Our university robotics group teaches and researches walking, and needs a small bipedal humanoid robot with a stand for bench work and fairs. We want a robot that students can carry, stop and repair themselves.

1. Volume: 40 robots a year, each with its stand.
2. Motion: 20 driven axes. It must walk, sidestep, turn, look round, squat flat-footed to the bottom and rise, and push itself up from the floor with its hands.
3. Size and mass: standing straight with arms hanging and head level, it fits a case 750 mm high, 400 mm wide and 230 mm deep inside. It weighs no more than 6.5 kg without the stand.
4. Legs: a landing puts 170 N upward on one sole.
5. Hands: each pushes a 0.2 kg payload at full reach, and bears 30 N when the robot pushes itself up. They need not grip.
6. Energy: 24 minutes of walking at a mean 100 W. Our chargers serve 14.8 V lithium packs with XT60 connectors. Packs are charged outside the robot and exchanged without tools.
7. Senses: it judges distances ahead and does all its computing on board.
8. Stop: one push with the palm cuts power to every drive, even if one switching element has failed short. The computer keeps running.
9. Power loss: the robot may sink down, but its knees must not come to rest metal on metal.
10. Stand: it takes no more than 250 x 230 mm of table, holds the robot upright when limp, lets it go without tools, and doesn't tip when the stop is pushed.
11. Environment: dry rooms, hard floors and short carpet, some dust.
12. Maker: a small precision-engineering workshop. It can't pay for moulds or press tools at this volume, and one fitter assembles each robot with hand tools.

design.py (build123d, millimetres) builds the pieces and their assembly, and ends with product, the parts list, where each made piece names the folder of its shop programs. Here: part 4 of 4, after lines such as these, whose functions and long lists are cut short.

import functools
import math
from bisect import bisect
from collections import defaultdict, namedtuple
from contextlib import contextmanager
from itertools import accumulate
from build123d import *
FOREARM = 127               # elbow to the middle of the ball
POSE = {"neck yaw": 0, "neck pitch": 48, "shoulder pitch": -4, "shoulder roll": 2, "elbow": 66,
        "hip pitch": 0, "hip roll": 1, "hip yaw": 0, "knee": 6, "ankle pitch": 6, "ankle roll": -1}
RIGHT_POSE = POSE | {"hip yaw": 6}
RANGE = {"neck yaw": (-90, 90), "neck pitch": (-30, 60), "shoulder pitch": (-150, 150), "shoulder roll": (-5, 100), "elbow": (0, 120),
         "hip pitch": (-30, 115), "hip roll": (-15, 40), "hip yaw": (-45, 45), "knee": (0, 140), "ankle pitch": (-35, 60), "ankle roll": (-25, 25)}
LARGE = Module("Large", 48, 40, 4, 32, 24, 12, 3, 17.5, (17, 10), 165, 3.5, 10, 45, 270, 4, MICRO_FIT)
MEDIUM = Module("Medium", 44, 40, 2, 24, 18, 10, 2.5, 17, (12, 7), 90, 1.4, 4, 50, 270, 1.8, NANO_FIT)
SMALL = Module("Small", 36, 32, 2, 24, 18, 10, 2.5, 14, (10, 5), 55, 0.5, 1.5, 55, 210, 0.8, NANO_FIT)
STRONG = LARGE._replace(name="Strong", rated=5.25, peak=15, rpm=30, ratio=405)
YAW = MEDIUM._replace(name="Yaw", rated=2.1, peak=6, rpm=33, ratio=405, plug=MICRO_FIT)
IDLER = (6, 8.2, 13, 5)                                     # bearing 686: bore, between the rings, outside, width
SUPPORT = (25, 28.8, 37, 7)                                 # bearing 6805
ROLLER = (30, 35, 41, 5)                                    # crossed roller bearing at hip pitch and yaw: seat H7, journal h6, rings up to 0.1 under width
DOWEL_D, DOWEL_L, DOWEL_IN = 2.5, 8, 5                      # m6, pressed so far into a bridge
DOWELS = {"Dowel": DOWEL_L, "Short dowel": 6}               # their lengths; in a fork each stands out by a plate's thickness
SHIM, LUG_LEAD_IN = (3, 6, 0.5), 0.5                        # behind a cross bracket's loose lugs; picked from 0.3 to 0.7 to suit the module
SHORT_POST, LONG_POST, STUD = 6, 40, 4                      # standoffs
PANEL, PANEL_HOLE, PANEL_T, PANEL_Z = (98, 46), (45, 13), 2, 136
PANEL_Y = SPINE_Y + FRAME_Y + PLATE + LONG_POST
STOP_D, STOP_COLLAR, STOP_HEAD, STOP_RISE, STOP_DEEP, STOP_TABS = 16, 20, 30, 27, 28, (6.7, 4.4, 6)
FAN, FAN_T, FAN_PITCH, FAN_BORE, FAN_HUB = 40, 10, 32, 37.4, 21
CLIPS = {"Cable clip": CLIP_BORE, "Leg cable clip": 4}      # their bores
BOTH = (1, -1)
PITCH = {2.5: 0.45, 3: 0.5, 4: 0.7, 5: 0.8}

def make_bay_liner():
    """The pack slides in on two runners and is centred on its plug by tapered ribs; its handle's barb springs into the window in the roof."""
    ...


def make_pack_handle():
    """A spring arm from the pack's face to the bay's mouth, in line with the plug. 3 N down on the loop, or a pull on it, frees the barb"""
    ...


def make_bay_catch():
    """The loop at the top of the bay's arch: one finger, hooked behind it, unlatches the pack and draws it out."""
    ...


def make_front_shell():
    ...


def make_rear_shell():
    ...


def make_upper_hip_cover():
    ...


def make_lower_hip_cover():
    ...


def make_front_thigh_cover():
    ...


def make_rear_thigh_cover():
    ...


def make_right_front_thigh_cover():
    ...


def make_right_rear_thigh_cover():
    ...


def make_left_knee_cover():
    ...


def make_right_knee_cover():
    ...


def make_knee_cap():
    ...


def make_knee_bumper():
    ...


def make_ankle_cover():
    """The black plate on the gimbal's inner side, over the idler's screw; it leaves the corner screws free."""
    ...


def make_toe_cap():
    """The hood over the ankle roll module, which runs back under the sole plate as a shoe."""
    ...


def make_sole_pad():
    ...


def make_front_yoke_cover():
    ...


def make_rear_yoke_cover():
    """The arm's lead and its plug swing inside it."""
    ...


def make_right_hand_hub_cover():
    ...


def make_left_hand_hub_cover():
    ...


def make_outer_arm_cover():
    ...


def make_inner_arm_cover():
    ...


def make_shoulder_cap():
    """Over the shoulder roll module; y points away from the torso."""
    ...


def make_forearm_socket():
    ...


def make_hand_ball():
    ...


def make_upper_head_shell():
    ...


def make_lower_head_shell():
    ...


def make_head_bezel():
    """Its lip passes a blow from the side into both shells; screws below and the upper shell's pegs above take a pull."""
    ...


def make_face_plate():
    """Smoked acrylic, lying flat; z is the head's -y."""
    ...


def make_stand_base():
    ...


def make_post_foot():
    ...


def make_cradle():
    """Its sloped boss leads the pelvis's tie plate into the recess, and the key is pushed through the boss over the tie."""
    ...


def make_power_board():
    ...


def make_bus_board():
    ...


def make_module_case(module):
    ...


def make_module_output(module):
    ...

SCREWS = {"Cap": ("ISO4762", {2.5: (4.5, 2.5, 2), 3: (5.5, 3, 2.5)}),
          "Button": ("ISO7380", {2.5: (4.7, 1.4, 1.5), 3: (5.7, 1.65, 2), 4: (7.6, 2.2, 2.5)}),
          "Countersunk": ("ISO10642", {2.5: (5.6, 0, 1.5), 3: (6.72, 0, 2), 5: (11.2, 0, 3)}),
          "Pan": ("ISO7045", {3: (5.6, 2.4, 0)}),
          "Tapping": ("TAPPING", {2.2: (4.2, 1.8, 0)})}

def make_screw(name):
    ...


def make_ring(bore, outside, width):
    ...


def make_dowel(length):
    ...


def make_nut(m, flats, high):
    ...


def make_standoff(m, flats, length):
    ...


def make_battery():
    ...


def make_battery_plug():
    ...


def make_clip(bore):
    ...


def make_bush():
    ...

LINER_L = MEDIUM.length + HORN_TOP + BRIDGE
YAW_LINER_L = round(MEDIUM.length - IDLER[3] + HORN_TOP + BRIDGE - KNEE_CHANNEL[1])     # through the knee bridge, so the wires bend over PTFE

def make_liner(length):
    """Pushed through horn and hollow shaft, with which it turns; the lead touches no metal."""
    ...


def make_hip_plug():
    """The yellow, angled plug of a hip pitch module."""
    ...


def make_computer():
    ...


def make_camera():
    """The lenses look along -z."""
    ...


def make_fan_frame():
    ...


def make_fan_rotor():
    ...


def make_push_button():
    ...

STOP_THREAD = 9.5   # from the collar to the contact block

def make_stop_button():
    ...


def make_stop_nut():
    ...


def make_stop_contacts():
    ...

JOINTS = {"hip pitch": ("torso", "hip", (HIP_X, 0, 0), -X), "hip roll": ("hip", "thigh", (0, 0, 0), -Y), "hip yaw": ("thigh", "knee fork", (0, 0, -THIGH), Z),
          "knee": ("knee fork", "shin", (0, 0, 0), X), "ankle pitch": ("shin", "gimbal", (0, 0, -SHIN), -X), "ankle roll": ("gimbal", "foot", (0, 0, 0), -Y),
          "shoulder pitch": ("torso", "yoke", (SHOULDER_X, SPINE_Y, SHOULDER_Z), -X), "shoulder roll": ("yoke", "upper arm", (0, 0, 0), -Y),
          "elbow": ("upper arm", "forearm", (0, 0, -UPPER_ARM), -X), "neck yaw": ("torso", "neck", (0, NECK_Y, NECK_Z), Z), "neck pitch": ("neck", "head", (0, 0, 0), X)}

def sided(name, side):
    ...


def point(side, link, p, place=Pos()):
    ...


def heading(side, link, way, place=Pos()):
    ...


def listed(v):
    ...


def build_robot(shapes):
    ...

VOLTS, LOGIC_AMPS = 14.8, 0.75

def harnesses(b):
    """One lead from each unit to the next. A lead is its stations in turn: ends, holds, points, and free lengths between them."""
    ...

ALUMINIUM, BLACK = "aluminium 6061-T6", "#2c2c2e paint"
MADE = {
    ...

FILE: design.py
    ("PA12", BLACK): {
        "Front shell": make_front_shell, "Rear shell": make_rear_shell, "Bay liner": make_bay_liner, "Pack handle": make_pack_handle, "Ankle cover": make_ankle_cover,
        "Right front thigh cover": make_right_front_thigh_cover, "Right rear thigh cover": make_right_rear_thigh_cover,
        "Upper hip cover": make_upper_hip_cover, "Lower hip cover": make_lower_hip_cover, "Front thigh cover": make_front_thigh_cover, "Rear thigh cover": make_rear_thigh_cover,
        "Left knee cover": make_left_knee_cover, "Right knee cover": make_right_knee_cover, "Knee cap": make_knee_cap, "Toe cap": make_toe_cap,
        "Right-hand hub cover": make_right_hand_hub_cover, "Left-hand hub cover": make_left_hand_hub_cover,
        "Front yoke cover": make_front_yoke_cover, "Rear yoke cover": make_rear_yoke_cover, "Shoulder cap": make_shoulder_cap,
        "Outer arm cover": make_outer_arm_cover, "Inner arm cover": make_inner_arm_cover, "Forearm socket": make_forearm_socket, "Hand ball": make_hand_ball,
        "Upper head shell": make_upper_head_shell, "Lower head shell": make_lower_head_shell, "Head bezel": make_head_bezel, "Post foot": make_post_foot, "Cradle": make_cradle},
    ("PA12", "grey paint"): {"Bay catch": make_bay_catch},
    ("acrylic", "#15181d plastic"): {"Face plate": make_face_plate},
    ("rubber", "black rubber"): {"Sole pad": make_sole_pad, "Knee bumper": make_knee_bumper},
    ("acetal (POM)", "#2c2c2e plastic"): {"Stand base": make_stand_base},
    ("FR4", "green plastic"): {"Power board": make_power_board, "Bus board": make_bus_board},
}


def threads(part):
    return [{"male": False, "d": h.d, "pitch": PITCH[h.d], "from": listed(h.at), "to": listed(h.at + h.along * h.depth)} for h in getattr(part, "holes", ()) if h.kind == "tap"]


def bought():
    """Each bought piece's shape and entry."""
    unit = lambda name, material, finish, grams: {"bought": name, "material": material, "finish": finish, "grams": grams}
    thread = lambda male, d, pitch, z: {"threads": [{"male": male, "d": d, "pitch": pitch, "from": [0, 0, 0], "to": [0, 0, z]}]}
    fan, button = "axial fan with brushless motor 40 x 40 x 10, 5 V 0.9 W, 11 m3/h", "panel push button 12 mm, latching, flush, 2 A"
    roller, stop = "crossed roller bearing 30 x 41 x 5, whole rings, static 2 kN and 34 N m", "mushroom stop switch, M16 bush, 30 mm head, latching, turn to release, two force-opened contacts"
    pieces = {
        **{name: (make_dowel(length), {"bought": f"ISO2338 {DOWEL_D:g}x{length}"}) for name, length in DOWELS.items()},
        "Nut M3": (make_nut(3, 5.5, 2.4), {"bought": "ISO4032 M3"}),
        "Shim ring": (make_ring(*SHIM), unit("shim ring 3 x 6 x 0.5, steel, DIN 988", "steel", "steel", 0.08)),
        "Roller bearing inner ring": (make_ring(*ROLLER[:2], ROLLER[3]), unit(roller, "bearing steel", "ground steel", 9)),
        "Roller bearing outer ring": (make_ring(ROLLER[1] + 0.1, *ROLLER[2:]), unit(roller, "bearing steel", "ground steel", 12)),
        "Short standoff": (make_standoff(2.5, 5, SHORT_POST), unit("hexagon standoff M2.5 x 6 + 4", "brass", "brass", 1.1) | thread(True, 2.5, PITCH[2.5], -STUD)),
        "Long standoff": (make_standoff(3, 5.5, LONG_POST), unit("hexagon standoff M3 x 40 + 4", "aluminium", "aluminium", 2.8) | thread(True, 3, PITCH[3], -STUD)),
        "Battery": (make_battery(), unit("lithium-ion battery pack 4S 14.8 V 3 Ah, 30 A and 60 A for 2 s, with protection board and its thermistor, XT60 socket, in a hard case with two blind M3 inserts", "lithium-ion cells", "#1c1c1e plastic", 220)),
        "Battery plug": (make_battery_plug(), unit("XT60E panel plug with angled cap, 30 A", "nylon", "yellow plastic", 6)),
        **{name: (make_clip(bore), unit(f"P-clip for a {bore:g} mm cable", "nylon", "black plastic", 0.2)) for name, bore in CLIPS.items()},
        "Cable bush": (make_bush(), unit("split strain relief bush, 7 mm hole, 3.5 mm cable", "nylon", "black plastic", 0.2)),
        "Lead liner": (make_liner(LINER_L), unit(f"PTFE sleeving 7 x 6, {LINER_L:g} long", "PTFE", "white plastic", 1.3)),
        "Yaw liner": (make_liner(YAW_LINER_L), unit(f"PTFE sleeving 7 x 6, {YAW_LINER_L:g} long", "PTFE", "white plastic", 1)),
        "Hip plug": (make_hip_plug(), unit("servo bus plug, 4-pole, angled", "nylon", "#e8c414 plastic", 2)),
        "Computer": (make_computer(), unit("single-board computer 65 x 56, 5 V 7 W, with radio and heat sink", "FR4", "green plastic", 42)),
        "Camera": (make_camera(), unit("stereo USB camera module, 60 mm base, 5 V 1 W", "FR4", "#101014 plastic", 16)),
        "Fan frame": (make_fan_frame(), unit(fan, "PBT", "black plastic", 9.9)),
        "Fan rotor": (make_fan_rotor(), unit(fan, "PBT", "dark grey plastic", 6.8)),
        "Main switch": (make_push_button(), unit(button, "stainless steel 304", "stainless steel", 5.8) | thread(True, 12, 0.75, -12)),
        "Stop button": (make_stop_button(), unit(stop, "PA6", "red plastic", 11) | thread(True, STOP_D, 1, -STOP_THREAD)),
        "Stop nut": (make_stop_nut(), unit(stop, "PA6", "grey plastic", 1.5) | thread(False, STOP_D, 1, -4)),
        "Stop contacts": (make_stop_contacts(), unit(stop, "PA6", "grey plastic", 5)),
        "Switch nut": (make_nut(12, 14, 3), unit("panel nut M12 x 0.75", "brass", "nickel", 1.1) | thread(False, 12, 0.75, 3)),
    }
    for m in (STRONG, LARGE, YAW, MEDIUM, SMALL):
        name = (f"servo actuator {m.side} x {m.side} x {m.length}, 14.8 V, {m.rated:g} N m rated, {m.peak:g} N m peak at {m.amps:g} A: coreless motor, "
                f"steel spur gearbox {m.ratio}:1, output bearing, 14-bit absolute encoder, CAN FD driver with set current limit and switched 120 ohm terminator, hollow shaft")
        pieces[f"{m.name} servo case"] = (make_module_case(m), unit(name, "aluminium", "aluminium", round(0.85 * m.grams)))
        pieces[f"{m.name} servo output"] = (make_module_output(m), unit(name, "steel", "steel", round(0.15 * m.grams)))
    for kind, (bore, middle, outside, width), number in (("Idler", IDLER, 686), ("Support", SUPPORT, 6805)):
        pieces[f"{kind} bearing inner ring"] = (make_ring(bore, middle, width), {"bought": f"BEARING {number}"})
        pieces[f"{kind} bearing outer ring"] = (make_ring(middle + 0.1, outside, width), {"bought": f"BEARING {number}"})
    return pieces


def hinges(b):
    """The twenty joints and their drives."""
    joints, drives = [], []
    for side in BOTH:
        for joint, (on, moves, _, axis) in JOINTS.items():
            if (joint, side) in b.drives:
                size, case, output = b.drives[joint, side]
                posed = (POSE if side > 0 else RIGHT_POSE)[joint]
                joints.append({"name": sided(joint, side), "type": "hinge", "on": sided(on, side), "moves": sided(moves, side), "at": listed(point(side, output.link, (0, 0, 0), output.place)),
                               "axis": [round(c, 6) for c in heading(side, moves, axis) * side], "range": [end - posed for end in RANGE[joint]]})
                drives.append({"joint": sided(joint, side), "by": [case.name, output.name], "rated": size.rated, "peak": size.peak, "speed": 6 * size.rpm, "brake": False})
    return joints, drives


def stride(lifted, look):
    leg = {"hip pitch": 50, "hip roll": 8, "hip yaw": -10, "knee": 100, "ankle pitch": 50, "ankle roll": -8}
    move = {"neck yaw": look, "neck pitch": -POSE["neck pitch"]}
    for side in BOTH:
        move |= {sided(joint, side): angle * (side == lifted) for joint, angle in leg.items()}
        move |= {sided("shoulder pitch", side): -35 * side * lifted, sided("shoulder roll", side): 14 * abs(lifted), sided("elbow", side): -15 * side * lifted}
    return move


if __name__ == "__main__":
    shapes, pieces = {}, {}
    for (material, finish), makers in MADE.items():
        for name, make in makers.items():
            shapes[name] = make()
            pieces[name] = {"folder": name.lower().replace(" ", "_").replace("-", "_"), "material": material, "finish": finish}
    for name, (shape, entry) in bought().items():
        shapes[name], pieces[name] = shape, entry
    for name, shape in shapes.items():
        if threads(shape):
            pieces[name]["threads"] = pieces[name].get("threads", []) + threads(shape)
    robot = build_robot(shapes)
    for name in robot.places.keys() - shapes.keys():
        shapes[name], pieces[name] = make_screw(name), {"bought": f"{SCREWS[name.split()[0]][0]} {name.split()[-1]}", "finish": "stainless steel"}

    def copies(name):
        return [place * Part(shapes[name].wrapped) for place in robot.places[name]]

    assembly = Compound(children=[
        *copies("Bearing housing"),  # Bearing housing
        *copies("Horn"),  # Horn
        *copies("Yaw housing"),  # Yaw housing
        *copies("Yaw ring"),  # Yaw ring
        *copies("Yaw horn"),  # Yaw horn
        *copies("Hip bearing cap"),  # Hip bearing cap
        *copies("Pelvis plate"),  # Pelvis plate
        *copies("Pelvis tie"),  # Pelvis tie
        *copies("Bay floor"),  # Bay floor
        *copies("Frame bar"),  # Frame bar
        *copies("Frame plate"),  # Frame plate
        *copies("Top plate"),  # Top plate
        *copies("Hip bracket"),  # Hip bracket
        *copies("Thigh drive plate"),  # Thigh drive plate
        *copies("Thigh idler plate"),  # Thigh idler plate
        *copies("Thigh spacer"),  # Thigh spacer
        *copies("Knee bridge"),  # Knee bridge
        *copies("Knee drive ear"),  # Knee drive ear
        *copies("Knee idler ear"),  # Knee idler ear
        *copies("Gimbal drive plate"),  # Gimbal drive plate
        *copies("Gimbal idler plate"),  # Gimbal idler plate
        *copies("Gimbal front"),  # Gimbal front
        *copies("Gimbal rear"),  # Gimbal rear
        *copies("Toe upright"),  # Toe upright
        *copies("Heel upright"),  # Heel upright
        *copies("Sole plate"),  # Sole plate
        *copies("Yoke base"),  # Yoke base
        *copies("Yoke drive arm"),  # Yoke drive arm
        *copies("Yoke idler arm"),  # Yoke idler arm
        *copies("Arm drive plate"),  # Arm drive plate
        *copies("Arm idler plate"),  # Arm idler plate
        *copies("Elbow bridge"),  # Elbow bridge
        *copies("Forearm stub"),  # Forearm stub
        *copies("Neck bracket"),  # Neck bracket
        *copies("Head drive ear"),  # Head drive ear
        *copies("Head idler ear"),  # Head idler ear
        *copies("Head bridge"),  # Head bridge
        *copies("Shin strut"),  # Shin strut
        *copies("Shin end"),  # Shin end
        *copies("Forearm rod"),  # Forearm rod
        *copies("Back panel"),  # Back panel
        *copies("Stand post"),  # Stand post
        *copies("Long idler pin"),  # Long idler pin
        *copies("Short idler pin"),  # Short idler pin
        *copies("Front shell"),  # Front shell
        *copies("Rear shell"),  # Rear shell
        *copies("Bay liner"),  # Bay liner
        *copies("Upper hip cover"),  # Upper hip cover
        *copies("Lower hip cover"),  # Lower hip cover
        *copies("Front thigh cover"),  # Front thigh cover
        *copies("Rear thigh cover"),  # Rear thigh cover
        *copies("Right front thigh cover"),  # Right front thigh cover
        *copies("Right rear thigh cover"),  # Right rear thigh cover
        *copies("Left knee cover"),  # Left knee cover
        *copies("Right knee cover"),  # Right knee cover
        *copies("Knee cap"),  # Knee cap
        *copies("Ankle cover"),  # Ankle cover
        *copies("Toe cap"),  # Toe cap
        *copies("Right-hand hub cover"),  # Right-hand hub cover
        *copies("Left-hand hub cover"),  # Left-hand hub cover
        *copies("Front yoke cover"),  # Front yoke cover
        *copies("Rear yoke cover"),  # Rear yoke cover
        *copies("Shoulder cap"),  # Shoulder cap
        *copies("Outer arm cover"),  # Outer arm cover
        *copies("Inner arm cover"),  # Inner arm cover
        *copies("Forearm socket"),  # Forearm socket
        *copies("Hand ball"),  # Hand ball
        *copies("Upper head shell"),  # Upper head shell
        *copies("Lower head shell"),  # Lower head shell
        *copies("Head bezel"),  # Head bezel
        *copies("Post foot"),  # Post foot
        *copies("Cradle"),  # Cradle
        *copies("Cradle key"),  # Cradle key
        *copies("Bay catch"),  # Bay catch
        *copies("Pack handle"),  # Pack handle
        *copies("Face plate"),  # Face plate
        *copies("Sole pad"),  # Sole pad
        *copies("Knee bumper"),  # Knee bumper
        *copies("Stand base"),  # Stand base
        *copies("Power board"),  # Power board
        *copies("Bus board"),  # Bus board
        *copies("Dowel"),  # Dowel
        *copies("Short dowel"),  # Short dowel
        *copies("Shim ring"),  # Shim ring
        *copies("Nut M3"),  # Nut M3
        *copies("Short standoff"),  # Short standoff
        *copies("Long standoff"),  # Long standoff
        *copies("Battery"),  # Battery
        *copies("Battery plug"),  # Battery plug
        *copies("Cable clip"),  # Cable clip
        *copies("Leg cable clip"),  # Leg cable clip
        *copies("Cable bush"),  # Cable bush
        *copies("Lead liner"),  # Lead liner
        *copies("Yaw liner"),  # Yaw liner
        *copies("Hip plug"),  # Hip plug
        *copies("Computer"),  # Computer
        *copies("Camera"),  # Camera
        *copies("Fan frame"),  # Fan frame
        *copies("Fan rotor"),  # Fan rotor
        *copies("Main switch"),  # Main switch
        *copies("Stop button"),  # Stop button
        *copies("Stop nut"),  # Stop nut
        *copies("Stop contacts"),  # Stop contacts
        *copies("Switch nut"),  # Switch nut
        *copies("Strong servo case"),  # Strong servo case
        *copies("Strong servo output"),  # Strong servo output
        *copies("Yaw servo case"),  # Yaw servo case
        *copies("Yaw servo output"),  # Yaw servo output
        *copies("Large servo case"),  # Large servo case
        *copies("Large servo output"),  # Large servo output
        *copies("Medium servo case"),  # Medium servo case
        *copies("Medium servo output"),  # Medium servo output
        *copies("Small servo case"),  # Small servo case
        *copies("Small servo output"),  # Small servo output
        *copies("Idler bearing inner ring"),  # Idler bearing inner ring
        *copies("Idler bearing outer ring"),  # Idler bearing outer ring
        *copies("Support bearing inner ring"),  # Support bearing inner ring
        *copies("Support bearing outer ring"),  # Support bearing outer ring
        *copies("Roller bearing inner ring"),  # Roller bearing inner ring
        *copies("Roller bearing outer ring"),  # Roller bearing outer ring
        *copies("Button screw M2.5x16"),  # Button screw M2.5x16
        *copies("Button screw M2.5x5"),  # Button screw M2.5x5
        *copies("Button screw M2.5x6"),  # Button screw M2.5x6
        *copies("Button screw M2.5x8"),  # Button screw M2.5x8
        *copies("Button screw M3x10"),  # Button screw M3x10
        *copies("Button screw M3x16"),  # Button screw M3x16
        *copies("Button screw M3x5"),  # Button screw M3x5
        *copies("Button screw M3x6"),  # Button screw M3x6
        *copies("Button screw M3x8"),  # Button screw M3x8
        *copies("Button screw M4x10"),  # Button screw M4x10
        *copies("Button screw M4x12"),  # Button screw M4x12
        *copies("Button screw M4x20"),  # Button screw M4x20
        *copies("Button screw M4x6"),  # Button screw M4x6
        *copies("Cap screw M2.5x12"),  # Cap screw M2.5x12
        *copies("Cap screw M2.5x20"),  # Cap screw M2.5x20
        *copies("Cap screw M3x10"),  # Cap screw M3x10
        *copies("Cap screw M3x12"),  # Cap screw M3x12
        *copies("Countersunk screw M2.5x10"),  # Countersunk screw M2.5x10
        *copies("Countersunk screw M2.5x12"),  # Countersunk screw M2.5x12
        *copies("Countersunk screw M2.5x20"),  # Countersunk screw M2.5x20
        *copies("Countersunk screw M2.5x5"),  # Countersunk screw M2.5x5
        *copies("Countersunk screw M2.5x6"),  # Countersunk screw M2.5x6
        *copies("Countersunk screw M2.5x8"),  # Countersunk screw M2.5x8
        *copies("Countersunk screw M3x10"),  # Countersunk screw M3x10
        *copies("Countersunk screw M3x12"),  # Countersunk screw M3x12
        *copies("Countersunk screw M3x8"),  # Countersunk screw M3x8
        *copies("Countersunk screw M5x20"),  # Countersunk screw M5x20
        *copies("Countersunk screw M5x30"),  # Countersunk screw M5x30
        *copies("Pan screw M3x6"),  # Pan screw M3x6
        *copies("Tapping screw 2.2x19"),  # Tapping screw 2.2x19
        *copies("Tapping screw 2.2x6.5"),  # Tapping screw 2.2x6.5
        *copies("Tapping screw 2.2x9.5"),  # Tapping screw 2.2x9.5
    ])

    joints, drives = hinges(robot)
    wave = lambda elbow: {"right shoulder pitch": 130, "right shoulder roll": 30, "right elbow": elbow, "left shoulder roll": 65, "left elbow": -50, "neck yaw": -25}

    product = {
        "name": "Small bipedal humanoid robot on its stand",
        "yearly": 40,
        "pieces": dict(sorted(pieces.items())),
        "bodies": robot.bodies,
        "joins": robot.joins,       # every screw in a metal thread also gets medium threadlocker
        "joints": joints + [{"name": "fan", "type": "hinge", "on": "torso", "moves": "fan", "at": listed(point(1, "torso", (0, PANEL_Y - FAN_T / 2, PANEL_Z))), "axis": [0, 1, 0]}],
        "drives": drives + [{"joint": "fan", "by": ["Fan frame-1", "Fan rotor-1"], "rated": 0.0005, "peak": 0.001, "speed": 36000}],
        "tools": [{"on": robot.found["Hand ball", side].name, "at": listed(point(side, "forearm", (0, 0, -FOREARM))), "payload_kg": 0.2} for side in BOTH],
        "balances": True,
        # Rails. VBAT: the pack, 14.8 V, through a 20 A fuse and the battery monitor on the power board. VSERVO: 14.8 V, 14 A with all twenty
        # drives at work, 24 A for tenths of a second in a landing and 42 A with all at their limits, through two transistors in series; each
        # conducts only while the main switch and its own contact of the stop button are closed. 5 V, 3 A: from the converter, which the
        # main switch alone enables, to the computer (and through it the camera) and, fused, the fan. 3.3 V: made on the bus board from VSERVO
        # or, through the serial lead, from the computer's 5 V, so the controller, the inertial sensor and the CAN transceivers live through a stop.
        # The computer reads both stop contacts and the node between the transistors over its supply lead; the controller reads VSERVO and each
        # leg's current. Each servo module has its driver and encoder inside and no brake, and stays limp after a stop until it is started again;
        # it gets VSERVO and CAN from the bus board, by the fused chains.
        "harnesses": harnesses(robot),
        "order": robot.order,
        "show": [{"move": stride(0, 0), "seconds": 0.6}, {"move": stride(1, 45), "seconds": 1}, {"move": stride(0, 0), "seconds": 1},
                 {"move": stride(-1, -45), "seconds": 1}, {"move": stride(0, 0), "seconds": 1}, {"move": wave(-40), "seconds": 1},
                 {"move": wave(10), "seconds": 0.5}, {"move": stride(0, 0) | {"neck pitch": 0}, "seconds": 1}],
        "spec": {"grams": 6070, "volts": VOLTS, "watts": 100, "run_hours": 0.4,      # the mean in walking, with the arms idle
                 # landing on one foot with three times its weight, and pushing itself up on a ball
                 "loads": [{"on": "Sole plate-1", "newtons": 170, "way": [0, 0, 1]}, {"on": "Hand ball-1", "newtons": 30, "way": [0, 0, 1]}]},
    }
